Subject: Benchtop robot for two-part glue

Hello,

We make dispensing equipment and sell it through dealers to small assembly shops. Many of them lay two-part adhesive by hand, and the beads vary. We need a benchtop three-axis glue dispensing robot that takes a side-by-side 1:1 cartridge, mixes the glue and lays the bead. We expect to sell 300 a year and need a works cost near 2,500 dollars.

Travel is 500 mm across, 300 mm fore and aft and 100 mm vertically, at 500 mm/s level and 300 mm/s vertically. It carries 10 kg of work and fixture, and 5 kg on the vertical axis, full dispensing head included. Work 100 mm high, with its fixture, must pass under the raised outlet. The outlet should return within 0.1 mm.

Everything that moves or sticks out stays over 1,100 x 800 mm of bench and under a shelf 1,000 mm up. Two people lift it, so 55 kg at most.

The cartridge has two barrels 155 mm long, 41.6 mm outside and 39 mm inside, 41 mm between centres. Its screw-on mixer has a 9 mm tube and a 3 mm spigot. Stiff glues need 2.65 kN on the two plungers together. At most 10 ml may stay in the barrels. Users fit about one mixer each working day; glue that has set must never mean cleaning or scrapping a costly part. Beads must end without a tail.

Shops have 220 V and air at 0.6 MPa, sometimes 0.7. Allow 350 W for drives and controls. The stop button must cut the drives, stop the glue and keep the head from falling; wire it to IEC 60204-1. Keep falling drips off the guides. Dealers repair with hand tools and hold few spares.

We machine, assemble and test in house. Outside we use foundries, moulders, extruders, sheet-metal and welding firms, platers, board assemblers and catalogue suppliers.

Regards

**Design reasoning**

**What the brief loads**

I take 5 m/s² for level moves. The table with 10 kg, and the cross carriage with the vertical slide and head, each move about 11 kg: 55 N, or 75 N with 20 N of friction. The vertical axis lifts 5 kg plus about 1.6 kg of carriage and plate: 65 N at rest, 98 N at 5 m/s² upward.

The largest force is the ram's. At its regulator's limit it passes 3 kN, so it must close within the head and not cross the slides.

**Choices that shape the machine**

| Question | Chosen | Set aside |
|---|---|---|
| Frame | Fixed portal, moving table | A moving portal weighs about 22 kg: 110 N before friction, against 105 N from one motor. On a one-sided arm the same beam twists about 3.5 times as far at the end of travel as the portal's does at mid-span |
| Level drives | Belt, 60 mm a turn: 500 rpm | A 10 mm screw needs 3,000 rpm. The vertical motor's back EMF is 38 V at 1,800 rpm, so a like motor would reach 63 V on a 48 V supply |
| Vertical drive | Ball screw, 10 mm lead | On a 20-tooth belt pulley a 0.5 N m brake holds 52 N, less than the 65 N weight |
| Cut-off | Needle at the outlet | A valve before the mixer leaves about 3 ml free to run on |
| Parts in mixed glue | Throwaway liner and needle | A metal valve is bonded shut by one long pause |

The moving table costs depth: a 300 mm fixture sweeps 600 mm, which the 800 mm bench allows.

**One section for two axes**

The cost aim and the dealers' spares decide this. The X beam and Y bed are one extruded channel, 132 x 33 mm, cut to 688 and 498 mm. Covers share a second die and saddles a third. At 300 machines the channel alone runs to 356 m a year. Motors, pulleys, idlers and guide blocks are common too.

The beam's length follows from its travel: 500 + 87 for the saddle + 30 for buffers + 50 for stop blocks = 667 mm of its 688. Standing on edge, it sags about 0.003 mm under 100 N at mid-span.

Two 15 mm rails carry each saddle. With 100 N of work 150 mm off centre, the 42.5 mm block pitch gives 15,000 / 42.5 / 2 = 176 N a block, beside the direct load. An MGN15C block is rated for about 5.6 kN at rest.

Weight rules out steel. Beam, bed and columns weigh about 8 kg in aluminium; the same sections in steel add about 15 kg and take the machine past 55 kg.

**Force at each axis**

- **X and Y:** open-loop steppers, 1 N m running on a 9.55 mm pitch radius, give 105 N against 75 N. A full step is 0.3 mm, so the drivers must microstep. Friction of 20 N against 209 N of holding force shifts the rotor by 1.2 / 2π x 20 / 209 = 0.02 mm.
- **Z:** 0.3 N m x 2π x 0.9 / 0.010 m = 170 N against 98 N for the load and about 42 N to spin up rotor and screw. Two 608 bearings fix the screw's upper end; the lower bearing floats. The motor stands behind the housing with a 1:1 belt and carries the brake.

**Emptying the cartridge**

A 75 mm bore would need the whole 0.6 MPa for 2.65 kN, with nothing left for seal friction and the regulators' pressure drop. The ram therefore has 85 mm: 2,650 N / 5,675 mm² = 0.47 MPa. Its regulator has a locked upper limit of 0.54 MPa, which holds the push to 3.06 kN and the glue to 1.28 MPa.

Two 6 mm tie rods join the ram block to the cartridge's yoke, in the plane of the barrels. Their weakest sections are the M4 screws: 1,532 N / 8.78 mm² = 174 MPa, or 226 MPa should the regulator fail on a 0.7 MPa line. If one barrel takes the whole push, its screw carries 65.5 / 90 of it: 254 or 329 MPa, against 640 MPa yield in class 8.8. The ram barrel's wall is 1.5 mm at its thread relief, with 19.8 MPa of hoop stress at that pressure.

The piston has guide bands at both ends, because one side of the cartridge may push back harder. Its 138 mm forward stroke stops 2 mm short of the cartridge's floor. Drawn back, the pads sink into the ram block and leave 6 mm to lift the cartridge from its 5 mm seat. Restrictors of 0.6 mm in the hand valve's exhausts slow the empty ram.

**Ending the bead**

The needle's air cylinder stands upright over the outlet, so the mixer must enter from the side. The ram therefore leans 27.5°, with 4° of trim each way. The price is overhang: at the right end of travel its cap reaches 220 mm past the column.

Mixed glue touches only the mixer, a polypropylene liner, a 3 mm acetal needle and its O-ring. The steel tip and the aluminium valve block stay dry. At one liner a working day, 300 machines use some 75,000 a year, so the liner is moulded, with draft and one slide for its bore; the mixer's port is drilled. Its wall sees about 4.6 MPa.

The cylinder closes with 47 N against 9 N of glue pressure. It uses 1.5 mm of its 5 mm stroke, so the needle seats before the piston bottoms. About 8 mm³ stays below the seat.

**Materials and processes at 300 a year**

| Pieces | Material | Process |
|---|---|---|
| Base sides, fascia, columns, beam, bed, saddles, Z housing, covers | 6063-T6 | Extruded; seats milled, holes drilled |
| Corner brackets | 6063-T6 | Stock angle, sawn and tapped |
| Cross members | 6061-T6 | Flat bar, milled to length |
| Z foot, bearing block, top plate and carriage; head plates, yoke, ram block, valve block, tip bracket and holder, mixer guide, back rests, stops | 6061-T6 | Milled |
| Ram base, cap, piston, pads | 6061-T6 | Turned |
| Ram barrel | 6061-T6 | Drawn tube, threaded; bore ground and hard anodised |
| Deck, cheeks, caps, hood, keeper | 5052-H32 | Laser cut; hood folded |
| End and cover plates, Z cap, seal retainer | 304 | Laser cut; cap folded |
| Floor, rear panel, trays, supply plate, chain bracket, flags | Galvanised DX51D | Laser cut, folded where needed |
| Idler plates; belt carriers | S355 | Sawn angle, milled; laser cut and bent |
| Idler pins, pendant peg; tie rods | 42CrMo4; C45 | Turned |
| Push rods, tip, needle holder | 303 | Machined from bar |
| Rod bushes | Phosphor bronze | Turned |
| Liner; needle | PP; acetal | Moulded; ground rod, coned |
| Control board | FR4 | Two-layer board |

Motors, drivers, rails, screw, belts, air valves, regulators, supply and pendant are catalogue parts.

**Wires, air and the stop**

Y wiring stays in the base. X wiring climbs the left column. Z wiring and two air tubes climb the right one and cross in a drag chain.

The stop opens the relay that feeds 48 V to the drivers. It also drops the brake, vents the ram and lets air shut the needle. Its plug differs from the start buttons', so the two cannot be swapped. Supply, tray, frame and fascia each have their own earth stud.

**Building and repairing it**

The base is dowelled first; then come the console, the Y slide, the rear panel and the floor with its electrics. The portal closes column, beam, column, with the beam butting on both. Deck, vertical slide, chain and head follow.

A belt comes out with its carrier while the saddle stays on its rails. The supply unscrews from above. The Y motor is slower to reach, since its screws face down.

**Against the brief**

- **Travel:** met on nominal sizes only; 500 x 300 x 100 mm runs from buffer contact to buffer contact. A long buffer or stop block takes some of it, so the buffers must be shortened by as much as these parts can err.
- **Speed:** met by calculation, 500 mm/s with 105 N against 75 N and 300 mm/s with 170 N against 140 N; friction in the vertical slide only lengthens its run-up.
- **Loads:** met for 10 kg on the table. The full head is estimated at 4.8 kg of its 5, and must be weighed.
- **Work height:** met; the outlet rises to 113.5 mm above the table. Its lowest point is 13.5 mm, so fixtures must lift low work.
- **Return within 0.1 mm:** to be tested. The open channel is soft in twist, and a stalled stepper loses position unnoticed. The twist has to be worked out with the cartridge full and empty, and the controller must check each axis at its home sensor between jobs.
- **Space:** met without the guard; 968 mm of 1,100 wide over the full travel, about 672 of 800 deep with the pendant's cable, 873 of 1,000 high with the head raised. Whether the guard keeps to the same bench and shelf, its door open, is still to be checked.
- **Mass:** met on an estimate of 45 kg of the 55, with the guard lifted off; the machine must be weighed, and the guard's own mass worked out.
- **Plunger force:** to be tested. At 0.54 MPa the ram gives 5,675 mm² x 0.54 = 3.06 kN, which leaves 0.41 kN for seal friction. A 0.6 MPa line leaves 0.06 MPa for the regulators' pressure drop.
- **Cartridge and mixer:** met; the yoke's seat has 0.4 mm of play on the barrels, and the guide 0.2 mm on the mixer's tube.
- **Residue:** met; 2 mm x 2,389 mm² = 4.8 ml of the 10 allowed.
- **Set glue:** to be tested. Only throwaway parts are wetted as long as the mixer's push-fit spigot and the needle's O-ring seal; a leak would reach the metal valve block. The outlet must be taught again after a change.
- **Bead tail:** to be tested. The closing needle pushes a little glue out, so the controller shuts it before the bead's end, by a lead that is set for each glue.
- **Supply:** met for drives and controls, just; 48 V x 6 A + 24 V x 2.5 A = 348 W at most. The supply's own losses come on top at the 220 V inlet. The filter regulator is rated for 0.7 MPa; the other air parts on the line must be ordered for it too.
- **Stop:** missed. The circuit is laid out for all three things, but a single unmonitored relay cuts the drives; two monitored relays in series and a two-contact stop button must take its place. The guard's lock and the enabling switch act on the same relays, so one circuit has to be worked out for all of them. X and Y have no brake and may coast about 70 mm from full speed. A broken Z belt would bypass the brake, which must therefore move onto the ball screw, at some cost in height; its torque, seat and lead have to be worked out.
- **IEC 60204-1:** missed as long as one relay carries the stop; the other wiring is to be tested. It covers the electrics, not guarding; there is no guard round the moving parts either. A lift-off guard must enclose them, its door locked until the axes stand; with the door open or the guard off, the ram must not advance and the axes may only creep under an enabling switch. The guard's frame, the swing of its door and the lock have to be worked out. The reset button is drawn red, which the standard doesn't allow: it must be blue, white, grey or black, and the stop button needs a yellow ground.
- **Drips:** met. Straight falls miss the guides. The cover is 104 mm wide over a 110 mm opening, so run-off from a plain edge would enter beside the guide blocks. A rim along each edge, 1.8 mm above the slope, holds it back and leads it to the ends; it must be wiped off before it sets or tops the rim.
- **Repair:** hand tools suffice if idlers and ball screw are stocked with their pressed bearings, and the ram base with its rod seals and the bushes pressed in over them; X and Y share spares; times are to be tested.
- **Works cost:** not costed; it must be added up against the 2,500 dollars before release. Shared dies, open-loop steppers and laser-cut sheet serve it.

**Unguarded axes and a stop on one relay**

The model that follows doesn't have the guard, the two stop relays with their button and enabling switch, or the brake on the ball screw. All of these hold up its release.

design.py (build123d, millimetres) builds the pieces and their assembly, and ends with product, the parts list, where each made piece names the folder of its shop programs. Its other words: bodies: what moves as one, the first standing still; joins: how the copies of a body hold; joints: a tree, each at 0 in the pose drawn; stops: copies that meet at the end of a range; loops: pins that close a linkage; couples: gears, screws, belts and cables; followers: pushed along until they touch; cables: drawn only; order: each copy with the way it comes from, and how far; show: about six seconds of the product at work; carries: the load of its use; yearly: how many are made in a year; spec: the ratings, loads, sizes and flows of such a product; drives: what moves each axis; tools: tool points with their payload; unit: two parts of one bought reducer or screw. Part 1 of 5:

FILE: design.py
"""Benchtop glue dispensing robot, 500 x 300 x 100 mm, with an air ram for two-part cartridges."""

import functools
import math
from itertools import accumulate

from build123d import *


PX, NX, PY, NY, PZ, NZ = (1, 0, 0), (-1, 0, 0), (0, 1, 0), (0, -1, 0), (0, 0, 1), (0, 0, -1)
BOTH = (-1, 1)
CUT = Mode.SUBTRACT

# ---- Standards
PITCH = {3: 0.5, 4: 0.7, 5: 0.8, 6: 1.0, 8: 1.0}  # ISO 261; every M8 here is M8 x 1
CLEAR = {3: 3.4, 4: 4.5, 5: 5.5, 6: 6.6}  # ISO 273, medium
CBORE = {3: 6.0, 4: 7.5, 5: 9.0, 6: 11.0}
DRILL_POINT = 140
LEAD_IN, PRESS, BEARING_PRESS, JOURNAL_PRESS = 0.5, 0.05, 0.01, 0.005  # bearings: N7 in a seat, k5 on a journal
BEARINGS = {"608": (8, 12.5, 22, 7), "685": (5, 6.9, 11, 5)}  # bore, inner ring, outside, width
NEMA_SQUARE, NEMA_HOLES, NEMA_PILOT, NEMA_FLANGE = 56.4, 47.14, 38.1, 5  # NEMA 23
SLIDE_SHAFT_D, Z_SHAFT_D, SHAFT_L, SHAFT_FLAT = 8, 6.35, 24, 0.5  # two flats at a right angle
MOTOR_LONG, MOTOR_SHORT, BRAKE_L, PILOT_BORE = 76, 56, 30, 38.2
RAIL_W, RAIL_H, RAIL_PITCH, RAIL_CBORE = 15, 10, 40, 4.5  # MGN15 rail
BLOCK_W, BLOCK_L, BLOCK_H, BLOCK_HOLES = 32, 42, 16, (25, 20)  # MGN15C block
BELT_PITCH, BELT_W, BELT_BACK = 3, 15, 1.25  # HTD 3M
PULLEY_TEETH, PULLEY_D, PULLEY_FLANGE_D, PULLEY_W, HUB_WALL, HUB_L = 20, 18.3, 23, 18, 5, 8
SET_SCREW_L, SET_SCREW_WAYS = 5, (PX, PY)
FEED_PER_TURN = PULLEY_TEETH * BELT_PITCH
DOWEL_D, DOWEL_L, DOWEL_SUNK = 5, 12, 7  # ISO 2338
DOWEL_SLOT_L, DOWEL_LEAD = 6, 0.3
DATUM_H = 2  # the milled shoulders that rails and guide blocks are pushed against
KEY_SOCKET, FLATS_L = (3, 3), 7  # for a hexagon key: across flats, depth; length of a spanner's flats
SLOT_MOUTH, SLOT_LIP, SLOT_W, SLOT_DEPTH = 8, 2, 14, 8  # T-slot for series 8 nuts
PORT, PORT_DEPTH, TUBE_D = 5, 5, 4  # M5 air ports, 4 mm tube
ELBOW_RISE, ELBOW_ARM, FITTING_L = 8, 17, 15
CLINCH_HOLE = {3: 4.2, 4: 5.4}
STANDOFF_HOLE = {3: 4.2, 4: 7.1}

# ---- Base
FOOT_D, FOOT_H, FOOT_Y = 24, 10, (-170, 220)
FLOOR_T, FLOOR_FRONT = 2, -262
BASE_HALF, BASE_FRONT, BASE_REAR, BASE_H = 344, -230, 268, 110
BASE_L, BASE_BOTTOM = BASE_REAR - BASE_FRONT, FOOT_H + FLOOR_T
BASE_TOP = BASE_BOTTOM + BASE_H
SIDE_W, SIDE_WALL, SIDE_WEB_Z, SIDE_WEB = 24, 4, 41, 8
SIDE_IN, SIDE_MID = BASE_HALF - SIDE_W, BASE_HALF - SIDE_W / 2
TOP_SLOT_X = 11
SIDE_SLOTS_Z, SIDE_SOLE = (22, 60), 6
CROSS_W, CROSS_H, CROSS_Y, CROSS_SCREWS_Z = 16, 40, (-212, 24, 260), (-18, -33)
CROSS_DOWEL_Z = sum(CROSS_SCREWS_Z) / 2
DECK_T, DECK_EDGE, DECK_SCREWS_X = 2, 321, (91, 295)
FASCIA_FRONT, FASCIA_KNEE, FASCIA_LIP, FASCIA_BROW, PLINTH_FRONT, FASCIA_WALL = -280, 86, 46, -248, -270, 3
FASCIA_SOLE, FASCIA_SOLE_T = -246, 6
FASCIA_PORTS, FASCIA_BOSS_D = ((-237, 116.5), (-274.5, 62), (-264.5, 30)), 8
FASCIA_FACE = [(FASCIA_BROW, BASE_TOP, 3), (FASCIA_FRONT, FASCIA_KNEE, 3), (FASCIA_FRONT, FASCIA_LIP, 1),
               (PLINTH_FRONT, FASCIA_LIP, 0.5), (PLINTH_FRONT, BASE_BOTTOM, 1)]
CHEEK_T, CHEEK_REAR, CHEEK_TOP, CHEEK_SCREWS = 2, -206, 110, ((-221, 53), (-221, 96))
BUTTONS_X, STOP_X, BUTTON_HOLE = (-250, 114, 182), 250, 16.5  # 16 mm panel switches
ROCKER_HOLE, ROCKER_CORNER, ROCKER_BEZEL = (22, 28), 1, (25, 31)  # KCD4
FLOOR_SCREWS_Y, FLOOR_SCREWS_X, FLOOR_ROW_FRONT, FLOOR_ROW_REAR = (-205, 20, 250), (-110, 110), -253, 257
REAR_T, REAR_FLANGE, REAR_FLANGE_HALF, REAR_ROW_Z = 1.5, 19, 315, 48
REAR_SCREWS_X, REAR_SCREWS_Z = (-200, 0, 200), 102
INLET_X, INLET_HOLE, INLET_SCREWS = -280, (27.5, 32), 40  # IEC 60320 C14 with fuse drawer
FAN_X, FAN_SIZE, FAN_T, FAN_HOLES = -180, 60, 15, 50
EARTH_STUDS_X = {"inlet": -238, "supply": -110, "frame": -90, "tray": -70, "fascia": -50}  # one wire to a stud
DSUB_X, DSUB_HOLE, DSUB_SCREWS = {"serial": 150, "pendant": 200}, (18.5, 10), 25  # DE-9
VENTS_X, VENT = range(10, 110, 9), (4, 44)
REGULATOR_X, REGULATOR_PORT_Z, REGULATOR_SCREW_Z, REGULATOR_PITCH = 270, 73, 61, 15
RAM_REGULATOR_Y, RAM_REGULATOR_SIZE, RAM_REGULATOR_SCREWS, RAM_REGULATOR_CBORE, FITTING_HOLE = -140, (26, 52, 26), 40, 9, 12
MAINS_D, MAINS_RUN, MAINS_PITCH, MAINS_LIFT = 6, (-310, -215), 6.5, 5  # two sheathed cables along the floor's front and left edges
BOOT_WALL, BOOT_BEAD = 2.5, (1, 6)  # insulating boots; the bead in the mouth: height, length
CLIPS_X, CLIPS_Y, CLIP_EAR = (-130, -250), (-150, 0, 150), (14, 2)  # ear: to its screw, thickness

# ---- Electrics on the tray
TRAY_HALF, TRAY_Y, TRAY_T, TRAY_LIFT = 300, (-120, 190), 1.5, 10
TRAY_Z = FOOT_H + TRAY_LIFT
TRAY_TOP = TRAY_Z + TRAY_T
TRAY_POSTS = [(x, y) for x in (-288, -30, 288) for y in (-110, 182)]
SUPPLY_AT, SUPPLY_SIZE, SUPPLY_HOLES = (-232, 60), (115, 215, 30), (50, 150)
SUPPLY_PLATE, SUPPLY_EARS, SUPPLY_HEAD_ROOM = (70, 244), (50, 232), 10
SUPPLY_POLES = {name: -38 + 9.5 * k for k, name in enumerate(("L", "N", "PE", "0V a", "0V b", "0V c", "24V", "48V a", "48V b"))}
DRIVERS_X, DRIVER_Y, DRIVER_SIZE, DRIVER_HOLES = {"X": -95, "Y": 35, "Z": 165}, 138, (118, 76, 34), 112
DRIVER_PLUGS = {"motor": -32, "power": -6, "signal": 30}
RELAY_AT, RELAY_SIZE, RELAY_HOLES = (-125, -45), (50, 34, 47), 60
STRIP_AT, STRIP_SIZE, STRIP_HOLES, STRIP_PITCH = (-115, 35), (88, 22, 14), 80, 9
BOARD_AT, BOARD_SIZE, BOARD_HOLES, BOARD_LIFT = (160, -55), (170, 110, 1.6), (160, 100), 8
BOARD_POSTS = [(x * BOARD_HOLES[0] / 2, y * BOARD_HOLES[1] / 2) for x in (-1, 0, 1) for y in BOTH]
BOARD_PLUGS = {"X drive": (-64, 48), "Y drive": (-44, 48), "Z drive": (-24, 48), "fan": (18, 48), "serial": (38, 48), "pendant": (60, 48),
               "start left": (-66, -48), "start right": (-54, -48), "reset": (-42, -48), "stop": (-22, -48),
               "X home": (20, -48), "Y home": (40, -48), "Z home": (60, -48),
               "24 V": (-78, 22), "relay": (-78, -16), "brake": (78, 28), "cut-off": (78, 14), "ram valve": (78, -24)}
PLUG_PITCH = {"PH": 2, "XH": 2.5, "VH": 3.96}  # JST series
# Series and poles of the two-wire plugs: each pin-out has a plug of its own, with the wires on the outer poles
PLUG_KEYS = {"24 V": ("VH", 2), "stop": ("XH", 5), "fan": ("PH", 3), **dict.fromkeys(("start left", "start right", "reset"), ("PH", 2)),
             **dict.fromkeys(("relay", "brake", "cut-off", "ram valve"), ("XH", 2))}
RAM_VALVE_AT, TRAY_EARTHS, FASCIA_EARTH_X = (275, 50), {"tray": (-30, 80), "0 V": (-225, -75)}, -75
RELAY_TABS = {"coil +": -18, "coil -": 18, "in": -6, "out": 6}
LUG_T, LOCK_WASHER_T, WASHER_T = 0.8, 0.5, 0.8

# ---- Belt slides: X and Y have one section; x across, y along, z out from the bed's back
BED_HALF, BED_H, BED_SHOULDER, BED_INSIDE, END_PLATE_T = 66, 33, 27, 55, 2
BED_FLOOR, RAIL_SEAT, RAIL_X, SEAT_X, BED_BOLT_X = 6, 8, 35, (20, 43), 49
BED_PORT, COVER_PORT, COVER_BOSS_D = (60, 18), (38, 44), 8
BEAM_DOWEL_Z, COVER_PLATE_FOOT, COVER_PLATE_SCREW = 7, 11, (36, 18)
RAIL_DATUM, BLOCK_DATUM = RAIL_X - RAIL_W / 2, RAIL_X + BLOCK_W / 2
COVER_TOP, COVER_FLAT, COVER_HALF, COVER_EAVE, COVER_T, COVER_RIM = 50, 38.5, 52, 43.5, 2.5, (1.5, 2.5)  # rim: width, height above the eave
REED_W, REED_DEPTH, REED_INSET = 1, 0.4, 2
SADDLE_L, SADDLE_TOP, SADDLE_PAD, SADDLE_INSIDE, WINDOW_Z = 87, 61, 1, 53.5, (39, 54)
SADDLE_HOLES, SADDLE_SEAT, SADDLE_SCREW_Z, BLOCK_PITCH = (120, 65), RAIL_SEAT + BLOCK_H, 36.5, 42.5
TUNNEL_HALF, TUNNEL_TOP, BELT_Z = 19, 34, 20
FIN_X, FIN_T, FIN_Z = PULLEY_D / 2 + BELT_BACK, 3, (7, 19.5, 33)
CARRIER_END, CARRIER_SCREWS = 45, ((30, 28.5), (40, 28.5))
CLAMP_SIZE, CLAMP_HOLES = (4, 42, 25), (36, 19)
IDLER_PLATE_W, IDLER_PLATE_Y, IDLER_PLATE_H, IDLER_PLATE_T = 2 * SEAT_X[0] - 1, (-17, 23), 20, 4  # angle 40 x 20 x 4
IDLER_SCREW_X, TENSION_TRAVEL = 16, 8
IDLER_STUB_D, IDLER_FLANGE, CLIP_GROOVE_D, CLIP_GROOVE_W = 12, (15, 0.6), 4, 0.75  # DIN 6799
BUFFER_D, BUFFER_L, BUFFER_Z, Z_BUFFER_L = 10, 15, 25, 25
STOP_W, STOP_L, STOP_H, STOP_POST, STOP_FOOT, STOP_BOLT = 11, 25, 31, 11.5, 18, 17.5
SENSOR_SIZE, SENSOR_SCREW_Y, SENSOR_SPOT_Y, SENSOR_CBORE, SENSOR_GAP = (9, 19, 8), -4, 5, 3, 1
SENSOR_X, SENSOR_LEAD_Y, SENSOR_DUCT_D, FLAG_T, FLAG_W, FLAG_FOOT, FLAG_SCREWS_Y = -2, -20, 9, 1, 8, 12, (8, 15)
BEAM_BOLT_X = 326
# For each slide: length, travel, middle of the travel, saddle as it stands, motor, idler, rail and the bed's bolts
SLIDES = {"X": dict(length=2 * BASE_HALF, travel=500, middle=0, saddle=-60, motor=-311, idler=313, rail=630,
                    bolts=(-BEAM_BOLT_X, BEAM_BOLT_X)),
          "Y": dict(length=BASE_L, travel=300, middle=15, saddle=36, motor=-191, idler=221.5, rail=430,
                    bolts=[y - (BASE_FRONT + BASE_REAR) / 2 for y in CROSS_Y])}
X_COVER_L = 2 * (BASE_HALF - END_PLATE_T)

# ---- Portal
COLUMN_W, COLUMN_D, COLUMN_FRONT, COLUMN_TOP, COLUMN_CAP_T = 30, 80, 190, 578, 2
COLUMN_BOTTOM, COLUMN_WALL, COLUMN_WEB_Y, COLUMN_WEB, COLUMN_BOLTS_Y, COLUMN_CAP_SCREWS = 20, 5, 34, 8, (18, 62), 14
COLUMN_DOWELS_Y = (10, 70)
DUCT_D, DUCT_Y, DUCT_Z = 22, 240, 96  # cable way from the base into each column
X_DUCT, X_DUCT_D = (255, 477), 14  # the left column's outlet, under the X motor
BEAM_Z, BEAM_BACK = 511, COLUMN_FRONT + BED_H
BRACKET_LEG, BRACKET_T, BRACKET_L, BRACKET_BOLT_Y = 40, 6, 22, 24
SHEET_T = 1
HOOD_X, HOOD_HALF, HOOD_DEPTH, HOOD_FOOT, HOOD_SCREW_X = (-343, -240), 62, 80, 16, -231
HOOD_FEET = ((HOOD_SCREW_X, 0), (-353, COLUMN_D - BED_H))  # on the beam and on the column
SHELF_T, SHELF_TOP, SHELF_X, SHELF_DEPTH, SHELF_DROP, SHELF_LIP = 1.5, 575, (-222, 302), 47, 24, 9  # chain tray
SHELF_SCREWS_X, SHELF_NOTCH_X = (-200, -50, 100, 250), 282
LINK_PITCH, LINK_H, LINK_W, LINK_INSIDE, LINK_PIN_D, LINK_BAR = 20, 19, 38, 30, 6, (8, 2.5)
CHAIN_Y, CHAIN_START, CHAIN_END_SCREWS = 247, 256, (16, 20)
CHAIN_LYING, CHAIN_STILL = 23, 14  # links on the tray; those that never lift
CHAIN_BEND, CHAIN_CAMBER = (24, 28, 32, 30, 26, 18, 13, 9), (-9, 4.5, 4.5, 4.5, 4.5, -9)  # degrees at each pin
CHAIN_LIMIT, CHAIN_BACK_BEND = 36, 15
CHAIN_LANES = {"motor": (-11, 6), "brake": (-5.5, 3), "home": (-1.5, 3), "coil": (2.5, 3),
               "valve air": (7, TUBE_D), "ram air": (12, TUBE_D)}  # each lead's place across the chain, and its diameter
PEG_Y, PEG_Z, PEG_D, PEG_L, PEG_HEAD = COLUMN_FRONT + COLUMN_WEB_Y, 540, 6, 17, (9, 3)
PENDANT_HEAD, PENDANT_GRIP, PENDANT_EYE = (31, 104, -10, -116), (27, 84, -266), (16, 26, 8)

# ---- Z slide: x across, y up from the housing's lower end, z forward from its back
Z_BOTTOM, Z_LENGTH, Z_HALF, Z_LIP_X, Z_RANGE = 360, 310, 46, 41.5, (-10, 90)
Z_FLOOR, Z_INSIDE, Z_WALL_H, Z_PORTS = 6, 38, 37, [(s * 42, z) for s in BOTH for z in (10, 26)]
Z_RAIL_X, Z_RAIL_Y, Z_RAIL_L, Z_BLOCK_PITCH, Z_SEAT, Z_DATUM_W = -20, 133, 260, 72, 7, 4
Z_COVER_TOP, Z_COVER_FLAT, Z_COVER_HALF, Z_COVER_EAVE, Z_COVER_SCREW_X, Z_COVER_SCREW_Y = 52, 23, 38.5, 47.5, 34, 287
SCREW_X, SCREW_Z, SCREW_D, SCREW_LEAD, LOCK_THREAD_L = 17, 25, 12, 10, 7  # 1210 ball screw
NUT_D, NUT_L, NUT_FLANGE, NUT_PCD, NUT_SEAT_L = 24, 48.5, (40, 30, 10), 32, 40  # SFS1210
NUT_HOLES = [(NUT_PCD / 2 * math.cos(math.radians(a)), NUT_PCD / 2 * math.sin(math.radians(a))) for a in (30, 150, 210, 330)]
Z_FOOT_T, Z_BEARING_BLOCK_L, BEARING_SHOULDER_D, BEARING_FLOAT, Z_BUFFER_AT = 14, 43, 18, 0.7, (-20, 34)
TOP_PLATE_T, TOP_PLATE_REAR, TOP_PLATE_SCREWS = 10, -62, ((-24, 18), (0, 41), (31, 40))
Z_BELT_CENTRES, Z_TENSION, Z_SLOT_W, Z_PULLEY_LIFT = 58.5, 4, 5, 8.5  # 177 mm belt; the motor's travel in its slots
Z_MOTOR_Z = SCREW_Z - math.sqrt(Z_BELT_CENTRES**2 - SCREW_X**2)
CAP_HALF, CAP_H, CAP_FRONT = 49, 44, 55
CAP_REAR, CAP_REAR_H, POST_L, POSTS = -64, 25, 25, ((-37, -5), (37, -5))
CARRIAGE_L, CARRIAGE_HALF, CARRIAGE_Y, CARRIAGE_TOP = 117, 55, 93.5, 56
CARRIAGE_SEAT, CARRIAGE_CHANNEL, CARRIAGE_SCREW_Z, LUG_X, LUG_Z, LUG_L = Z_SEAT + BLOCK_H, (80, 44), 35.5, -2, 10, 45
Z_SENSOR_Y, Z_SENSOR_Z = 175, 18
Z_FLAG_Y, Z_FLAG_Z, Z_FLAG_SCREWS, Z_HOME_LEAD = -33, 47, 10, 4  # the flag's edge passes the sensing spot 4 before the top stop
Z_FLAG_EDGE = Z_SENSOR_Y - SENSOR_SPOT_Y + Z_HOME_LEAD - Z_RANGE[1] - CARRIAGE_Y - Z_FLAG_Y
VALVE_Y, VALVE_Z, VALVE_W, VALVE_T, VALVE_STEPS = 234, 18, 27, 18, (8, 49, 68, 94)  # 4V110: end cap, body, pilot, coil
VALVE_SCREWS, VALVE_OUTLETS, VALVE_INLET = ((-7, 14), (7, 45.5)), ((24, 8), (38, 11)), (26, 9)
HANGER_X, HANGER_SCREWS_X = (8, 30), (-14, 14)  # bracket of the chain's moving end

# ---- Head: x from the Z slide's middle, y up from the Z plate's lower edge, z forward
PLATE_T = 10
Z_PLATE_W, Z_PLATE_H, Z_PLATE_BOTTOM = 112, 206, 306
Z_PLATE_SCREWS = [(s * 47, 33 * (k - 1.5)) for k in range(4) for s in BOTH]  # from the carriage's middle
Z_PLATE_MIDDLE = Z_BOTTOM + CARRIAGE_Y - Z_PLATE_BOTTOM
ADAPTER_X, ADAPTER_TOP, ADAPTER_WAIST, ADAPTER_BOTTOM, ADAPTER_LEG, ADAPTER_TOE = (-7, 87), 148, -6, -64, 6, (25, 8)
ADAPTER_WINDOW, ADAPTER_COLUMNS, ADAPTER_ROWS = ((10, 39), (46, 130)), (1, 48), [46 + 18.5 * k for k in range(5)]
ADAPTER_SCREWS = [(ADAPTER_COLUMNS[0], y) for y in ADAPTER_ROWS[:3]] + [(ADAPTER_COLUMNS[1], ADAPTER_ROWS[2])]
TIP_X, TIP_Y, LEAN = 25.5, -75, 27.5  # where the ram's axis meets the tip's; the ram's lean
HOLDER_W, HOLDER_DEPTH = 100, 60
AXIS_Z = 3 * PLATE_T + HOLDER_DEPTH / 2

# ---- Cut-off valve: about the tip's axis, z up from where the ram's axis meets it
TIP_BACK = PLATE_T + HOLDER_DEPTH / 2
TIP_BRACKET_X, TIP_BRACKET_Z, TIP_BRACKET_FRONT, TIP_BRACKET_ARM = (-31.5, -19.5), (13, 76), -12, (7, 5)
TIP_BRACKET_SCREWS_Z = (24, 60)
TIP_HOLDER_W, TIP_HOLDER_T, TIP_HOLDER_Z, TIP_HOLDER_END, THUMB_Z = 16, 5, (-6, -1, 40), 10, 26
THUMB_SHOULDER = (6, 4.5)  # fits the holder's reamed hole
VALVE_BLOCK_TOP, VALVE_BLOCK_MOUTH = TIP_BRACKET_Z[0] - 0.2, 13
VALVE_BLOCK_SCREWS_X, RETAINER_X, RETAINER_SCREW_X = (-21, -12.5), (-11, 3), -7
TIP_END, TIP_CONE, TIP_MOUTH_D, TIP_CONE_D, TIP_NECK_D, LINER_NOSE_D = -24.5, (-20.5, -12.5), 3.5, 10.5, 8.5, 2.4
TIP_PILOT_D, TIP_FLANGE_D, TIP_PLAY, TIP_TOP, TIP_BORE, TIP_FLOOR, TIP_NOSE_HOLE = 11, 13, 0.04, 1, 6.5, -15.5, 2.65
LINER_D, LINER_PLAY, LINER_BORE, LINER_SEAT, LINER_OUTLET_D, LINER_DRAFT = 6.3, 0.2, 4.3, -15, 1, 0.5
LINER_TOP, LINER_HEAD, SEAL_D, SEAL_L = VALVE_BLOCK_TOP - LINER_PLAY, (7.5, 3), 5.4, 1.9  # head: diameter, length
LINER_BRANCH, LINER_LEAD, MIXER_PORT_D, MIXER_PORT_END = (4.8, 12.5), 0.3, 2.9, 1.5  # along the ram's axis; branch: diameter, end
MIXER_FLOAT = 1.5  # room for a long mixer between its step and the block
NEEDLE_D, NEEDLE_L, NEEDLE_FLAT_D, NEEDLE_EDGE_R, NEEDLE_STROKE = 3, 48, 1, 0.3, 1.5
CHUCK_D, CHUCK_Z, CHUCK_SCREW_Z, CHUCK_THREAD, CHUCK_FLATS = 8, (24, 64), 28, 8, 7
PEN_SQUARE, PEN_D, PEN_STEPS, PEN_PORTS_Z, PEN_ROD_D = 12, 11, (14, 39, 50), (7, 44), 4
PEN_STROKE = 5  # the needle seats before the piston bottoms

# ---- Ram: z along its axis from the same point, x to the right, y to the rear
TILT_W, TILT_Z, TILT_PIVOT, TILT_R, TILT_ARC = 60, (62, 356), 112, 36, (-34, 16)
TILT_SET = -30  # where both screws stand in their slots: the lean trims 4 degrees each way
TILT_SCREWS = [(TILT_R * math.sin(math.radians(TILT_SET)), TILT_PIVOT + s * TILT_R * math.cos(math.radians(TILT_SET))) for s in BOTH]
TILT_RECESS = (10.5, 4)
GUIDE_X, GUIDE_T, GUIDE_FRONT, LATCH_T, LATCH_SCREW_X = (-15, 11), 10, -4.5, 3, -9
GUIDE_SCREWS_X = (-9, 5)
YOKE_Z, YOKE_SLOT = (154, 168), 38
YOKE_SEAT, YOKE_PLAY, YOKE_LEAD, YOKE_SCREW_X = 5, 0.4, (1.5, 0.3), 23  # lead-in: along the seat, and beside the tie rods
REST_SIZE, RESTS_Z, REST_SCREW_X = (56, 20), (185, 300), 10
BLOCK_Z, BLOCK_SCREW_X, BLOCK_SCREW_Z, BLOCK_PIN_HOLE = (324, 356), 13, 350.5, (2, 4, 14)  # hole in its front: diameter, depth, height
TIE_X, TIE_D, TIE_THREAD = 45, 6, 9
TIE_FLATS, TIE_FLATS_Z = 5, 147
BARREL_X, BARREL_D, BARREL_BORE, CARTRIDGE_L, CARTRIDGE_FLOOR = 20.5, 41.6, 39, 155, 2  # side-by-side 1:1 cartridge
CARTRIDGE_Z, CARTRIDGE_WEB, CARTRIDGE_WEBS_Z = YOKE_Z[1] - YOKE_SEAT, (12, 26, 4), (40, 115)
NECK_D, NECK_Z, PLUNGER_L = 18, (145, 157), 12
MIXER_D, MIXER_BORE, MIXER_Z, SPIGOT_D, BELL_D, COLLAR_D, COLLAR_Z = 9, 6.4, (8.5, 16.5, 31, 138), 3, 16, (17, 25), 133
MIXER_ELEMENTS = 16
RAM_D, RAM_Z, RAM_BASE_D, RAM_CAP_D, RAM_CAP_L, RAM_KNURL_L = 92, (393, 567), 95, 97, 31, 18
RAM_BORE, RAM_THREAD, RAM_THREAD_PITCH, RAM_THREAD_L, RAM_SEAL_D, RAM_SEAL_GAP, RELIEF_W = 85, 90, 1.5, 14, 89, 1.6, 3.15
KNURL_TEETH, KNURL_DEPTH = 120, 0.2
RAM_SOCKET = RAM_THREAD_L + RAM_SEAL_GAP
RAM_CAP_ROOM, RAM_CAP_PORT_Z, RAM_BOLT_Y = (80, 25), 20, 21
RAM_PORT_Z, RAM_PORT_ANGLE, RAM_DUCT_R, SPOT_FACE = 10, 232, 31, (10, 0.5)
RAM_RANGE = (-7, 138)  # from pads drawn back to cartridge empty
PAD_D, PAD_L, PAD_Z, PAD_POCKET_D, ROD_D, ROD_PLAY, ROD_THREAD_L = 36, 12, 317, 38, 8, 0.04, 11
PAD_PINS = (22, 4, 5)  # holes for a pin spanner: pitch, diameter, depth
PLUNGER_TRAVEL = PAD_Z - PLUNGER_L - CARTRIDGE_Z - CARTRIDGE_FLOOR
PISTON_L, PISTON_CROWN, SKIRT_BORE, PISTON_RECESS, PISTON_GROOVE = 55, 20, 74, (78, 1), (80, 12, 4.15)
BAND_ROOT, BAND_W, BAND_LAND = 82, 5, 3
BAND_GROOVES = [(BAND_ROOT, z, BAND_W) for z in (BAND_LAND, PISTON_L - BAND_LAND - BAND_W)]
PISTON_Z = RAM_Z[0] - RAM_SOCKET + RAM_RANGE[1]
ROD_L = PISTON_Z + PISTON_RECESS[1] - PAD_Z - PAD_L
BUSH_BORE, BUSH_D, BUSH_L, ROD_SEAL_ROOM = 8.1, 12, 12, (11.4, 2.7)
HAND_VALVE_SIZE, HAND_VALVE_Z, HAND_VALVE_SCREWS, HAND_VALVE_PORTS_Y, KNOB_Z, KNOB_D = (20, 30, 40), 337, (18, 9), (-8, 8), 28, 20
EXHAUSTS_Z, EXHAUST_ORIFICE = (17, 27), 0.6  # choked, it passes 45 cm3/s at any pressure: 8 mm/s of the piston
SLEEVE_D = 10  # over the cut-off's two tubes


# ---------------------------------------------------------------- Features

HOLES, THREADS, _drawing = {}, {}, []  # each piece's hole table and thread list, by its function's name


def piece(make):
    """Builds a piece once, and keeps its hole table and thread list; drilled=False gives it before its holes are made."""
    @functools.cache
    @functools.wraps(make)
    def built(drilled=True):
        _drawing.append(make.__name__ if drilled else None)
        HOLES[_drawing[-1]], THREADS[_drawing[-1]] = [], []
        part = make()
        _drawing.pop()
        return part
    return built


def span(size):
    """(from, to) as given, or a width about 0."""
    return sorted(size) if isinstance(size, tuple) else (-size / 2, size / 2)


def corners(wide, long, at=(0, 0)):
    return [(at[0] + i * wide / 2, at[1] + k * long / 2) for i in BOTH for k in BOTH]


def symmetric(half):
    """A whole outline from its right half."""
    return [*half, *[(-p[0], *p[1:]) for p in reversed(half)]]


def rectangle(x, y, radius=0):
    (x0, x1), (y0, y1) = span(x), span(y)
    return [(x0, y0, radius), (x1, y0, radius), (x1, y1, radius), (x0, y1, radius)]


def hexagon(flats):
    return [(flats / math.sqrt(3) * math.cos(k * math.pi / 3), flats / math.sqrt(3) * math.sin(k * math.pi / 3)) for k in range(6)]


def outline(points, plane):
    """A sketch through (u, v) or (u, v, corner radius)."""
    with BuildSketch(plane, mode=Mode.PRIVATE) as sketch:
        Polygon(*[p[:2] for p in points], align=None)
        for radius in sorted({p[2] for p in points if len(p) > 2 and p[2]}):
            spots = [p[:2] for p in points if p[2:] == (radius,)]
            fillet([v for v in sketch.vertices() if any(math.dist((v.X, v.Y), s) < 1e-6 for s in spots)], radius)
    return sketch.sketch


def prism(points, axis, size, mode=Mode.ADD):
    """Extrudes an outline along X (points are y, z), Y (x, z) or Z (x, y)."""
    start, end = span(size)
    plane, way = {"X": (Plane.YZ.offset(start), PX), "Y": (Plane.XZ.offset(-start), PY), "Z": (Plane.XY.offset(start), PZ)}[axis]
    extrude(outline(points, plane), end - start, dir=way, mode=mode)


def turned(points, mode=Mode.ADD):
    """Revolves an outline of (diameter, z) about Z."""
    revolve(outline([(p[0] / 2, *p[1:]) for p in points], Plane.XZ), Axis.Z, mode=mode)


def block(x, y, z, mode=Mode.ADD, at=((0, 0, 0),)):
    (x0, x1), (y0, y1), (z0, z1) = span(x), span(y), span(z)
    with Locations(*[Vector(p) + (x0, y0, z0) for p in at]):
        Box(x1 - x0, y1 - y0, z1 - z0, align=Align.MIN, mode=mode)


def rods(points, way, d, length, mode=Mode.ADD):
    with Locations(*[Plane(Vector(p), z_dir=way) for p in points]):
        Cylinder(d / 2, length, align=(Align.CENTER, Align.CENTER, Align.MIN), mode=mode)


def slots(points, plane, length, width, depth, angle=0):
    """Round-ended slots, cut to both sides of a plane."""
    with BuildSketch(plane, mode=Mode.PRIVATE) as sketch:
        with Locations(*points):
            SlotOverall(length, width, rotation=angle)
    extrude(sketch.sketch, depth, both=True, mode=CUT)


def folded(path, t, axis, size):
    """Sheet of thickness t to the left of a path with square bends; the inner radius is t."""
    ways = [(Vector(b) - Vector(a)).normalized() for a, b in zip(path, path[1:])]
    near, far = [], []
    for p, before, after in zip(path, ways[:1] + ways, ways + ways[-1:]):
        turn = round(before.cross(after).Z)
        across = Vector(PZ).cross(before + after if turn else after) * t
        near.append((*p, {0: 0, 1: 2 * t, -1: t}[turn]))
        far.append((p[0] + across.X, p[1] + across.Y, {0: 0, 1: t, -1: 2 * t}[turn]))
    prism(near + far[::-1], axis, size)


def point_length(d):
    return d / 2 / math.tan(math.radians(DRILL_POINT / 2))


def thread(d, start, end, male=True, pitch=None):
    THREADS[_drawing[-1]].append({"male": male, "d": d, "pitch": pitch or PITCH[d], "from": tuple(Vector(start)), "to": tuple(Vector(end))})


def _sink(points, way, section, **row):
    """Cuts a hole of a section of (diameter, depth) at each point, and enters it in the hole table."""
    if not _drawing[-1]:
        return
    cutter = Solid.revolve(Face(Wire.make_polygon([(d / 2, 0, z) for d, z in section])), 360, Axis.Z)
    with Locations(*[Plane(Vector(p), z_dir=way) for p in points]):
        add(cutter, mode=CUT)
    HOLES[_drawing[-1]] += [dict(row, at=tuple(Vector(p)), way=tuple(Vector(way).normalized())) for p in points]


def holes(points, way, d, depth, blind=False, cbore=None, reamed=False, lead=0):
    """Drilled or reamed holes; cbore is (diameter, depth), lead a chamfer at the mouth."""
    mouth = [(cbore[0], 0), cbore, (d, cbore[1])] if cbore else [(d + 2 * lead, 0), (d, lead)] if lead else [(d, 0)]
    floor = [(d, depth), (0, depth + blind * point_length(d))]
    _sink(points, way, [(0, 0), *mouth, *floor], d=d, depth=depth, blind=blind, cbore=cbore, reamed=reamed, lead=lead)


def tapped(points, way, size, depth, through=False, drilled=None, cbore=None):
    """Tapped holes; blind ones are drilled three pitches deeper."""
    core, sunk = size - PITCH[size], cbore[1] if cbore else 0
    drilled = depth if through else drilled or depth + 3 * PITCH[size]
    mouth = [(cbore[0], 0), cbore, (size, sunk)] if cbore else [(size, 0)]
    floor = [(0, depth)] if through else [(core, depth), (core, drilled), (0, drilled + point_length(core))]
    _sink(points, way, [(0, 0), *mouth, (size, depth), *floor], d=core, depth=drilled, blind=not through, cbore=cbore, tap=size, tap_depth=depth)
    for p in points:
        thread(size, Vector(p) + Vector(way) * sunk, Vector(p) + Vector(way) * depth, male=False)


def dowel_holes(points, way, wall=None):
    """Reamed holes with a lead-in: blind where the dowel is pressed in, or through the wall that it locates."""
    depth, lead = wall or DOWEL_SUNK + 1, DOWEL_LEAD
    floor = [(0, depth)] if wall else [(DOWEL_D - 0.2, depth), (DOWEL_D - 0.2, depth + 0.5), (0, depth + 0.5 + point_length(DOWEL_D - 0.2))]
    _sink(points, way, [(0, 0), (DOWEL_D + 2 * lead, 0), (DOWEL_D, lead), (DOWEL_D, depth), *floor], d=DOWEL_D, depth=depth, blind=not wall, reamed=True, lead=lead)


def dowel_pair(slot, hole, way, wall):
    """A reamed hole and a slot that points at it: the slot takes up the error in the distance between the two dowels."""
    dowel_holes([hole], way, wall)
    if _drawing[-1]:
        mouth = Plane(slot, Vector(hole) - Vector(slot), way)
        slots([(0, 0)], mouth, DOWEL_SLOT_L, DOWEL_D, wall)
        with BuildSketch(mouth, mode=Mode.PRIVATE) as lead:
            SlotOverall(DOWEL_SLOT_L + 2 * DOWEL_LEAD, DOWEL_D + 2 * DOWEL_LEAD)
        extrude(lead.sketch, 2 * DOWEL_LEAD, taper=45, mode=CUT)
        HOLES[_drawing[-1]].append(dict(at=slot, way=way, d=DOWEL_D, depth=wall, along=tuple(mouth.x_dir)))


def key_socket(z, way):
    """A hexagon socket in an end face on the Z axis, over a hole with room for the broach's chips."""
    flats, depth = KEY_SOCKET
    if _drawing[-1]:
        prism(hexagon(flats), "Z", (z, z + way * depth), CUT)
    holes([(0, 0, z)], (0, 0, way), flats + 0.1, depth + 1, blind=True)


def spanner_flats(across, z):
    """Two flats on a round piece, from z up."""
    if _drawing[-1]:
        block(across, 2 * across, (z, z + FLATS_L), CUT, [(s * across, 0, 0) for s in BOTH])


def knurled(d, z):
    """A straight knurl on a band about the Z axis."""
    if _drawing[-1]:
        with BuildSketch(Plane.XY.offset(z[0]), mode=Mode.PRIVATE) as teeth, PolarLocations(d / 2, KNURL_TEETH):
            Polygon((-KNURL_DEPTH, 0), (KNURL_DEPTH, -4 * KNURL_DEPTH), (KNURL_DEPTH, 4 * KNURL_DEPTH), align=None)
        extrude(teeth.sketch, z[1] - z[0], dir=PZ, mode=CUT)


def seats(points, way, d, depth, through=False):
    """Bored seats with a flat floor and a lead-in."""
    _sink(points, way, [(0, 0), (d + 2 * LEAD_IN, 0), (d, LEAD_IN), (d, depth), (0, depth)], d=d, depth=depth, blind=not through, seat=True)


# ---------------------------------------------------------------- Base

PANEL = Plane((0, (FASCIA_FRONT + FASCIA_BROW) / 2, (FASCIA_KNEE + BASE_TOP) / 2), PX, (0, FASCIA_KNEE - BASE_TOP, FASCIA_BROW - FASCIA_FRONT))
FLOOR_SCREWS = [(s * SIDE_MID, y) for s in BOTH for y in FLOOR_SCREWS_Y] + [(x, y) for x in FLOOR_SCREWS_X for y in (FLOOR_ROW_FRONT, FLOOR_ROW_REAR)]
REAR_SCREWS = [(x, REAR_SCREWS_Z) for x in REAR_SCREWS_X] + [(s * SIDE_MID, BASE_BOTTOM + SIDE_WEB_Z) for s in BOTH]
FEET = [(s * SIDE_MID, y) for s in BOTH for y in FOOT_Y]
CLIPS = [Pos(x, MAINS_RUN[1]) * Rot(0, 0, 90) for x in CLIPS_X] + [Pos(MAINS_RUN[0], y) for y in CLIPS_Y]
CLIP_FIXINGS = [tuple((clip * Pos(CLIP_EAR[0], 0)).position)[:2] for clip in CLIPS]
T_SLOT = symmetric([(SLOT_MOUTH / 2, 0), (SLOT_MOUTH / 2, SLOT_LIP, 0.5), (SLOT_W / 2, SLOT_LIP, 0.5), (SLOT_W / 2, SLOT_DEPTH, 0.5)])


def base_side(hand):
    """Hollow T-slot profile; x runs outward from its inner face."""
    inner, outer, behind = SIDE_WALL, SIDE_W - SIDE_WALL, SIDE_W - SLOT_DEPTH - SIDE_WALL + 1
    below, above = SIDE_SLOTS_Z[0] - SLOT_W / 2 - SIDE_WALL + 1, SIDE_SLOTS_Z[1] + SLOT_W / 2 + SIDE_WALL - 1
    web, roof = (SIDE_WEB_Z - SIDE_WEB / 2, SIDE_WEB_Z + SIDE_WEB / 2), BASE_H - SLOT_DEPTH - SIDE_WALL
    rooms = [[(inner, SIDE_SOLE), (outer, SIDE_SOLE), (outer, below), (behind, below), (behind, web[0]), (inner, web[0])],
             [(inner, web[1]), (behind, web[1]), (behind, above), (outer, above), (outer, roof), (inner, roof)]]
    length, inward, outward = (BASE_FRONT, BASE_REAR), (-hand, 0, 0), (hand, 0, 0)
    with BuildPart() as side:
        prism(rectangle((0, hand * SIDE_W), (0, BASE_H), 1), "Y", length)
        prism([(hand * (TOP_SLOT_X + u), BASE_H - v, *r) for u, v, *r in T_SLOT], "Y", length, CUT)
        for z in SIDE_SLOTS_Z:
            prism([(hand * (SIDE_W - v), z + u, *r) for u, v, *r in T_SLOT], "Y", length, CUT)
        for room in rooms:
            prism([(hand * x, z, 1) for x, z in room], "Y", length, CUT)
        bolts = [(y, BASE_H + z) for y in CROSS_Y for z in CROSS_SCREWS_Z]
        holes([(0, y, z) for y, z in bolts], outward, CLEAR[5], SIDE_WALL)
        holes([(hand * SIDE_W, y, z) for y, z in bolts], inward, CBORE[5], SIDE_WALL)
        holes([(0, DUCT_Y, DUCT_Z - BASE_BOTTOM)], outward, DUCT_D, SIDE_W)
        dowel_holes([(0, y, BASE_H + CROSS_DOWEL_Z) for y in CROSS_Y], outward, SIDE_WALL)
        dowel_holes([(hand * SIDE_W, COLUMN_FRONT + y, SIDE_WEB_Z) for y in COLUMN_DOWELS_Y], inward)
        tapped([(hand * SIDE_W, y, z - BASE_BOTTOM) for y, z in CHEEK_SCREWS[:1]], inward, 4, 10)
        tapped([(hand * SIDE_W, y, z - BASE_BOTTOM) for y, z in CHEEK_SCREWS[1:]], inward, 4, SIDE_WALL, through=True)
        tapped([(hand * SIDE_W / 2, y, 0) for y in FLOOR_SCREWS_Y], PZ, 4, SIDE_SOLE, through=True)
        tapped([(hand * SIDE_W / 2, y, 0) for y in FOOT_Y], PZ, 6, SIDE_SOLE, through=True)
        tapped([(hand * SIDE_W / 2, BASE_REAR, SIDE_WEB_Z)], NY, 4, 10)
        if hand > 0:  # for the ram's regulator
            holes([(SIDE_W, RAM_REGULATOR_Y + s * REGULATOR_PITCH / 2, SIDE_WEB_Z) for s in BOTH], NX, FITTING_HOLE, SIDE_W)
            tapped([(SIDE_W, RAM_REGULATOR_Y + s * RAM_REGULATOR_SCREWS / 2, SIDE_WEB_Z) for s in BOTH], NX, 4, 10)
    return side.part


@piece
def make_left_side():
    return base_side(-1)


@piece
def make_right_side():
    return base_side(1)


@piece
def make_cross_member():
    with BuildPart() as bar:
        block(2 * SIDE_IN, CROSS_W, (-CROSS_H, 0))
        for s in BOTH:
            tapped([(s * SIDE_IN, 0, z) for z in CROSS_SCREWS_Z], (-s, 0, 0), 5, 14)
            dowel_holes([(s * SIDE_IN, 0, CROSS_DOWEL_Z)], (-s, 0, 0))
        dowel_holes([(RAIL_X, 0, 0)], NZ)
        tapped([(s * x, 0, 0) for s in BOTH for x in DECK_SCREWS_X], NZ, 4, 10)
        tapped([(s * BED_BOLT_X, 0, 0) for s in BOTH], NZ, 6, 12)
        tapped([(x, CROSS_W / 2, REAR_SCREWS_Z - BASE_TOP) for x in REAR_SCREWS_X], NY, 4, 10)
    return bar.part


@piece
def make_fascia():
    w, sole = FASCIA_WALL, BASE_BOTTOM + FASCIA_SOLE_T
    slope = math.atan2(BASE_TOP - FASCIA_KNEE, FASCIA_BROW - FASCIA_FRONT)
    inside = [(FASCIA_SOLE, BASE_BOTTOM, 0.5), (FASCIA_SOLE, sole, 0.5), (PLINTH_FRONT + w, sole, 1), (PLINTH_FRONT + w, FASCIA_LIP + w, 2),
              (FASCIA_FRONT + w, FASCIA_LIP + w, 1), (FASCIA_FRONT + w, FASCIA_KNEE - w * math.tan(math.pi / 4 - slope / 2), 1),
              (FASCIA_BROW + w * math.tan(slope / 2), BASE_TOP - w, 1), (BASE_FRONT, BASE_TOP - w, 0.5)]
    with BuildPart() as fascia:
        prism([(BASE_FRONT, BASE_TOP, 0.5), *FASCIA_FACE, *inside], "X", 2 * BASE_HALF)
        rods([(-BASE_HALF, y, z) for y, z in FASCIA_PORTS], PX, FASCIA_BOSS_D, 2 * BASE_HALF)
        extrude(outline(rectangle(*ROCKER_HOLE, ROCKER_CORNER), PANEL), w, dir=-PANEL.z_dir, mode=CUT)
        holes([PANEL.from_local_coords((x, 0, 0)) for x in (*BUTTONS_X, STOP_X)], -PANEL.z_dir, BUTTON_HOLE, w)
        for s in BOTH:
            tapped([(s * BASE_HALF, y, z) for y, z in FASCIA_PORTS], (-s, 0, 0), 4, 10)
        tapped([(x, FLOOR_ROW_FRONT, BASE_BOTTOM) for x in (*FLOOR_SCREWS_X, FASCIA_EARTH_X)], PZ, 4, FASCIA_SOLE_T, through=True)
    return fascia.part

@piece
def make_fascia_cheek():
    with BuildPart() as cheek:
        prism([(BASE_FRONT, BASE_TOP, 2), *FASCIA_FACE, (CHEEK_REAR, BASE_BOTTOM, 2), (CHEEK_REAR, CHEEK_TOP, 2)], "X", CHEEK_T)
        holes([(-CHEEK_T / 2, y, z) for y, z in FASCIA_PORTS + CHEEK_SCREWS], PX, CLEAR[4], CHEEK_T)
    return cheek.part


@piece
def make_floor():
    with BuildPart() as floor:
        prism(rectangle(2 * BASE_HALF, (FLOOR_FRONT, BASE_REAR), 2), "Z", (0, FLOOR_T))
        holes(FLOOR_SCREWS, PZ, CLEAR[4], FLOOR_T)
        holes(FEET, PZ, CLEAR[6], FLOOR_T)
        holes(TRAY_POSTS, PZ, STANDOFF_HOLE[4], FLOOR_T)
        holes(CLIP_FIXINGS, PZ, CLINCH_HOLE[4], FLOOR_T)
    return floor.part


@piece
def make_deck_panel():
    with BuildPart() as deck:
        prism(rectangle((BED_HALF + 0.5, DECK_EDGE), (BASE_FRONT, BASE_REAR), 1), "Z", DECK_T)
        holes([(x, y, -DECK_T / 2) for x in DECK_SCREWS_X for y in CROSS_Y], PZ, CLEAR[4], DECK_T)
    return deck.part


INLET_FIXINGS = [(INLET_X + s * INLET_SCREWS / 2, REAR_ROW_Z) for s in BOTH]
DSUB_FIXINGS = [(x + s * DSUB_SCREWS / 2, REAR_ROW_Z) for x in DSUB_X.values() for s in BOTH]
FAN_FIXINGS = corners(FAN_HOLES, FAN_HOLES, (FAN_X, REAR_ROW_Z))
REGULATOR_PAIR_X = [REGULATOR_X + s * REGULATOR_PITCH / 2 for s in BOTH]


@piece
def make_rear_panel():
    """y = 0 is its inner face."""
    with BuildPart() as panel:
        folded([(-REAR_FLANGE, BASE_BOTTOM), (REAR_T, BASE_BOTTOM), (REAR_T, BASE_TOP)], REAR_T, "X", 2 * REAR_FLANGE_HALF)
        prism(rectangle(2 * BASE_HALF, (BASE_BOTTOM + 3 * REAR_T, BASE_TOP), 1), "Y", (0, REAR_T))
        for x, size in [(INLET_X, INLET_HOLE), *[(x, DSUB_HOLE) for x in DSUB_X.values()]]:
            block(size[0], (0, REAR_T), size[1], CUT, [(x, 0, REAR_ROW_Z)])
        slots([(x, REAR_ROW_Z) for x in VENTS_X], Plane.XZ, VENT[1], VENT[0], REAR_T, 90)
        slots([(FAN_X + 1.5 * VENT[0] * k, REAR_ROW_Z) for k in range(-3, 4)], Plane.XZ, VENT[1], VENT[0], REAR_T, 90)
        holes([(x, 0, z) for x, z in REAR_SCREWS + FAN_FIXINGS + [(x, REGULATOR_SCREW_Z) for x in REGULATOR_PAIR_X]], PY, CLEAR[4], REAR_T)
        holes([(x, 0, z) for x, z in INLET_FIXINGS + DSUB_FIXINGS], PY, CLEAR[3], REAR_T)
        holes([(x, 0, REGULATOR_PORT_Z) for x in REGULATOR_PAIR_X], PY, FITTING_HOLE, REAR_T)
        holes([(x, 0, REAR_ROW_Z) for x in EARTH_STUDS_X.values()], PY, 4, REAR_T)
        holes([(x, FLOOR_ROW_REAR - BASE_REAR, BASE_BOTTOM) for x in FLOOR_SCREWS_X], PZ, CLINCH_HOLE[4], REAR_T)
    return panel.part


DRIVER_FIXINGS = [(x + s * DRIVER_HOLES / 2, DRIVER_Y) for x in DRIVERS_X.values() for s in BOTH]
RELAY_FIXINGS = [(RELAY_AT[0] + s * RELAY_HOLES / 2, RELAY_AT[1]) for s in BOTH]
STRIP_FIXINGS = [(STRIP_AT[0] + s * STRIP_HOLES / 2, STRIP_AT[1]) for s in BOTH]
RAM_VALVE_FIXINGS = [(RAM_VALVE_AT[0] + x, RAM_VALVE_AT[1] + y) for x, y in VALVE_SCREWS]
SUPPLY_FIXINGS = corners(*SUPPLY_EARS, SUPPLY_AT)
TRAY_NUTS = {3: RELAY_FIXINGS + STRIP_FIXINGS + RAM_VALVE_FIXINGS, 4: [*DRIVER_FIXINGS, *SUPPLY_FIXINGS, *TRAY_EARTHS.values()]}
BOARD_FIXINGS = [(BOARD_AT[0] + x, BOARD_AT[1] + y) for x, y in BOARD_POSTS]


@piece
def make_electrics_tray():
    with BuildPart() as tray:
        prism(rectangle(2 * TRAY_HALF, TRAY_Y, 4), "Z", (0, TRAY_T))
        holes(TRAY_POSTS, PZ, CLEAR[4], TRAY_T)
        holes(corners(*SUPPLY_HOLES, SUPPLY_AT), PZ, SUPPLY_HEAD_ROOM, TRAY_T)
        holes(BOARD_FIXINGS, PZ, STANDOFF_HOLE[3], TRAY_T)
        for size, points in TRAY_NUTS.items():
            holes(points, PZ, CLINCH_HOLE[size], TRAY_T)
    return tray.part


@piece
def make_supply_plate():
    """Its ears are screwed down from above, so that the supply comes out through the deck."""
    with BuildPart() as plate:
        prism(rectangle(*SUPPLY_PLATE, 4), "Z", (0, TRAY_T))
        holes(corners(*SUPPLY_HOLES) + corners(*SUPPLY_EARS), PZ, CLEAR[4], TRAY_T)
    return plate.part


@piece
def make_control_board():
    with BuildPart() as board:
        block(*BOARD_SIZE[:2], (0, BOARD_SIZE[2]))
        holes(BOARD_POSTS, PZ, 3.2, BOARD_SIZE[2])
    return board.part


# ---------------------------------------------------------------- Belt slides

def rail_holes(length, middle=0):
    count = int(length // RAIL_PITCH) + 1
    return [middle + (k - (count - 1) / 2) * RAIL_PITCH for k in range(count)]


def stop_bolts(slide):
    return [slide["middle"] + s * ((slide["travel"] + SADDLE_L) / 2 + BUFFER_L + STOP_BOLT) for s in BOTH]


def home_y(slide):
    return slide["middle"] - slide["travel"] / 2 - FLAG_FOOT / 2


def bed_features(slide):
    """Each rail lies against a rib; the idler plate slides between the two."""
    rib = RAIL_SEAT + DATUM_H
    half = [(BED_HALF, 0, 1), (BED_HALF, BED_SHOULDER, 4), (BED_HALF - BED_H + BED_SHOULDER, BED_H, 4), (BED_INSIDE, BED_H, 1),
            (BED_INSIDE, BED_FLOOR, 0.5), (SEAT_X[1], BED_FLOOR, 0.5), (SEAT_X[1], RAIL_SEAT), (RAIL_DATUM, RAIL_SEAT),
            (RAIL_DATUM, rib), (SEAT_X[0], rib), (SEAT_X[0], BED_FLOOR)]
    prism(symmetric(half), "Y", slide["length"])
    tapped([(s * RAIL_X, y, RAIL_SEAT) for s in BOTH for y in rail_holes(slide["rail"], slide["middle"])], NZ, 3, RAIL_SEAT, through=True)
    holes([(0, slide["motor"], BED_FLOOR)], NZ, PILOT_BORE, BED_FLOOR)  # NEMA 23 pilot
    tapped([(x, y, rib) for x, y in corners(NEMA_HOLES, NEMA_HOLES, (0, slide["motor"]))], NZ, 4, rib, through=True)
    tapped([(s * IDLER_SCREW_X, slide["idler"], BED_FLOOR) for s in BOTH], NZ, 4, BED_FLOOR, through=True)
    tapped([(SENSOR_X, home_y(slide) + SENSOR_SCREW_Y, BED_FLOOR)], NZ, 3, BED_FLOOR, through=True)
    holes([(SENSOR_X, home_y(slide) + SENSOR_LEAD_Y, BED_FLOOR)], NZ, SENSOR_DUCT_D, BED_FLOOR)
    holes([(s * BED_BOLT_X, y, BED_FLOOR) for s in BOTH for y in slide["bolts"]], NZ, CLEAR[6], BED_FLOOR)
    for end in BOTH:
        tapped([(s * BED_PORT[0], end * slide["length"] / 2, BED_PORT[1]) for s in BOTH], (0, -end, 0), 5, 15)


@piece
def make_x_beam():
    with BuildPart() as beam:
        bed_features(SLIDES["X"])
        tapped([(-BED_BOLT_X, y, BED_FLOOR) for y in SHELF_SCREWS_X], NZ, 4, BED_FLOOR, through=True)
        tapped([(s * BED_BOLT_X, HOOD_SCREW_X, BED_FLOOR) for s in BOTH], NZ, 4, BED_FLOOR, through=True)
        for end in BOTH:
            dowel_holes([(s * BED_PORT[0], end * BASE_HALF, BEAM_DOWEL_Z) for s in BOTH], (0, -end, 0))
    return beam.part


@piece
def make_y_bed():
    with BuildPart() as bed:
        bed_features(SLIDES["Y"])
        tapped([(-BED_BOLT_X, stop_bolts(SLIDES["Y"])[0], BED_FLOOR)], NZ, 6, BED_FLOOR, through=True)
        dowel_holes([(RAIL_X, y, RAIL_SEAT) for y in SLIDES["Y"]["bolts"][::2]], NZ, RAIL_SEAT)
    return bed.part


def roof(flat, half, top, eave, length):
    """A cover's skin: a flat between two fine reeds, and two slopes."""
    prism(symmetric([(flat, top), (half, eave, 0.5), (half, eave - COVER_T, 0.5), (flat, top - COVER_T)]), "Y", length)
    block(REED_W, length, (top - REED_DEPTH, top), CUT, [(s * (flat - REED_INSET), 0, 0) for s in BOTH])


def slide_cover(length):
    with BuildPart() as cover:
        roof(COVER_FLAT, COVER_HALF, COVER_TOP, COVER_EAVE, length)
        rim_w, rim_h = COVER_RIM  # keeps run-off away from the guides
        block(rim_w, length, (COVER_EAVE - 1, COVER_EAVE + rim_h), at=[(s * (COVER_HALF - rim_w / 2), 0, 0) for s in BOTH])
        rods([(s * COVER_PORT[0], -length / 2, COVER_PORT[1]) for s in BOTH], PY, COVER_BOSS_D, length)
        block(COVER_BOSS_D - 2, length, (COVER_PORT[1], COVER_TOP - 2), at=[(s * COVER_PORT[0], 0, 0) for s in BOTH])
        for end in BOTH:
            tapped([(s * COVER_PORT[0], end * length / 2, COVER_PORT[1]) for s in BOTH], (0, -end, 0), 4, 10)
    return cover.part


@piece
def make_x_cover():
    return slide_cover(X_COVER_L)


@piece
def make_y_cover():
    return slide_cover(SLIDES["Y"]["length"])


GABLE = [(COVER_HALF - 1, COVER_EAVE + 1.5, 4), (COVER_FLAT, COVER_TOP, 4)]


def gable_plate(half):
    """A plate that takes an end of a cover, from the right half of its lower outline."""
    prism(symmetric([*half, *GABLE]), "Y", END_PLATE_T)
    holes([(s * COVER_PORT[0], -END_PLATE_T / 2, COVER_PORT[1]) for s in BOTH], PY, CLEAR[4], END_PLATE_T)


def bed_end():
    gable_plate([(BED_HALF, 0, 1), (BED_HALF, BED_SHOULDER, 4)])
    holes([(s * BED_PORT[0], -END_PLATE_T / 2, BED_PORT[1]) for s in BOTH], PY, CLEAR[5], END_PLATE_T)


@piece
def make_end_plate():
    with BuildPart() as plate:
        bed_end()
    return plate.part


@piece
def make_rear_end_plate():
    """The Y belt's jack screw bears on it."""
    with BuildPart() as plate:
        bed_end()
        holes([(0, -END_PLATE_T / 2, BELT_Z)], PY, CLEAR[4], END_PLATE_T)
    return plate.part


@piece
def make_cover_plate():
    """Holds the X cover on a column. It stands free inside the beam's channel, and its notch passes the jack screw."""
    notch = CLEAR[6] / 2
    with BuildPart() as plate:
        gable_plate([(notch, BELT_Z + notch, 2), (notch, COVER_PLATE_FOOT, 1), (GABLE[0][0], COVER_PLATE_FOOT, 4)])
        tapped([(s * COVER_PLATE_SCREW[0], -END_PLATE_T / 2, COVER_PLATE_SCREW[1]) for s in BOTH], PY, 4, END_PLATE_T, through=True)
    return plate.part


SADDLE_BLOCKS = corners(2 * RAIL_X, BLOCK_PITCH)
SADDLE_SCREWS = [p for at in SADDLE_BLOCKS for p in corners(*BLOCK_HOLES, at)]
CLAMP_SCREWS = corners(*CLAMP_HOLES, (0, BELT_Z))


@piece
def make_saddle():
    """The cover runs through its window, the belt through the tunnel below."""
    bridge, ear = SADDLE_TOP - SADDLE_PAD, BED_H + 1
    half = [(TUNNEL_HALF, TUNNEL_TOP, 0.5), (TUNNEL_HALF, SADDLE_SEAT), (SADDLE_INSIDE, SADDLE_SEAT), (SADDLE_INSIDE, ear, 1),
            (BED_HALF, ear, 0.5), (BED_HALF, SADDLE_TOP), (SADDLE_INSIDE, SADDLE_TOP), (SADDLE_INSIDE - SADDLE_PAD, bridge)]
    with BuildPart() as saddle:
        prism(symmetric(half), "Y", SADDLE_L)
        block((-SADDLE_INSIDE, -BLOCK_DATUM), SADDLE_L, (SADDLE_SEAT - DATUM_H, SADDLE_SEAT))
        prism(symmetric([(SADDLE_INSIDE, WINDOW_Z[0], 1), (SADDLE_INSIDE, COVER_EAVE + 3, 1), (COVER_FLAT, WINDOW_Z[1], 3)]), "Y", SADDLE_L, CUT)
        holes([(x, y, bridge) for x, y in SADDLE_SCREWS], NZ, CLEAR[3], bridge - SADDLE_SEAT, cbore=(CBORE[3], bridge - SADDLE_SCREW_Z))
        tapped([(x, y, SADDLE_TOP) for x, y in corners(*SADDLE_HOLES)], NZ, 5, 12)
        dowel_holes([(s * SADDLE_HOLES[0] / 2, 0, SADDLE_TOP) for s in BOTH], NZ)  # for the Z housing or a fixture
        tapped([(SENSOR_X, y, TUNNEL_TOP) for y in FLAG_SCREWS_Y], PZ, 3, WINDOW_Z[0] - TUNNEL_TOP, through=True)
        tapped([(x, SADDLE_L / 2, z) for x, z in CARRIER_SCREWS], NY, 4, 9)
    return saddle.part
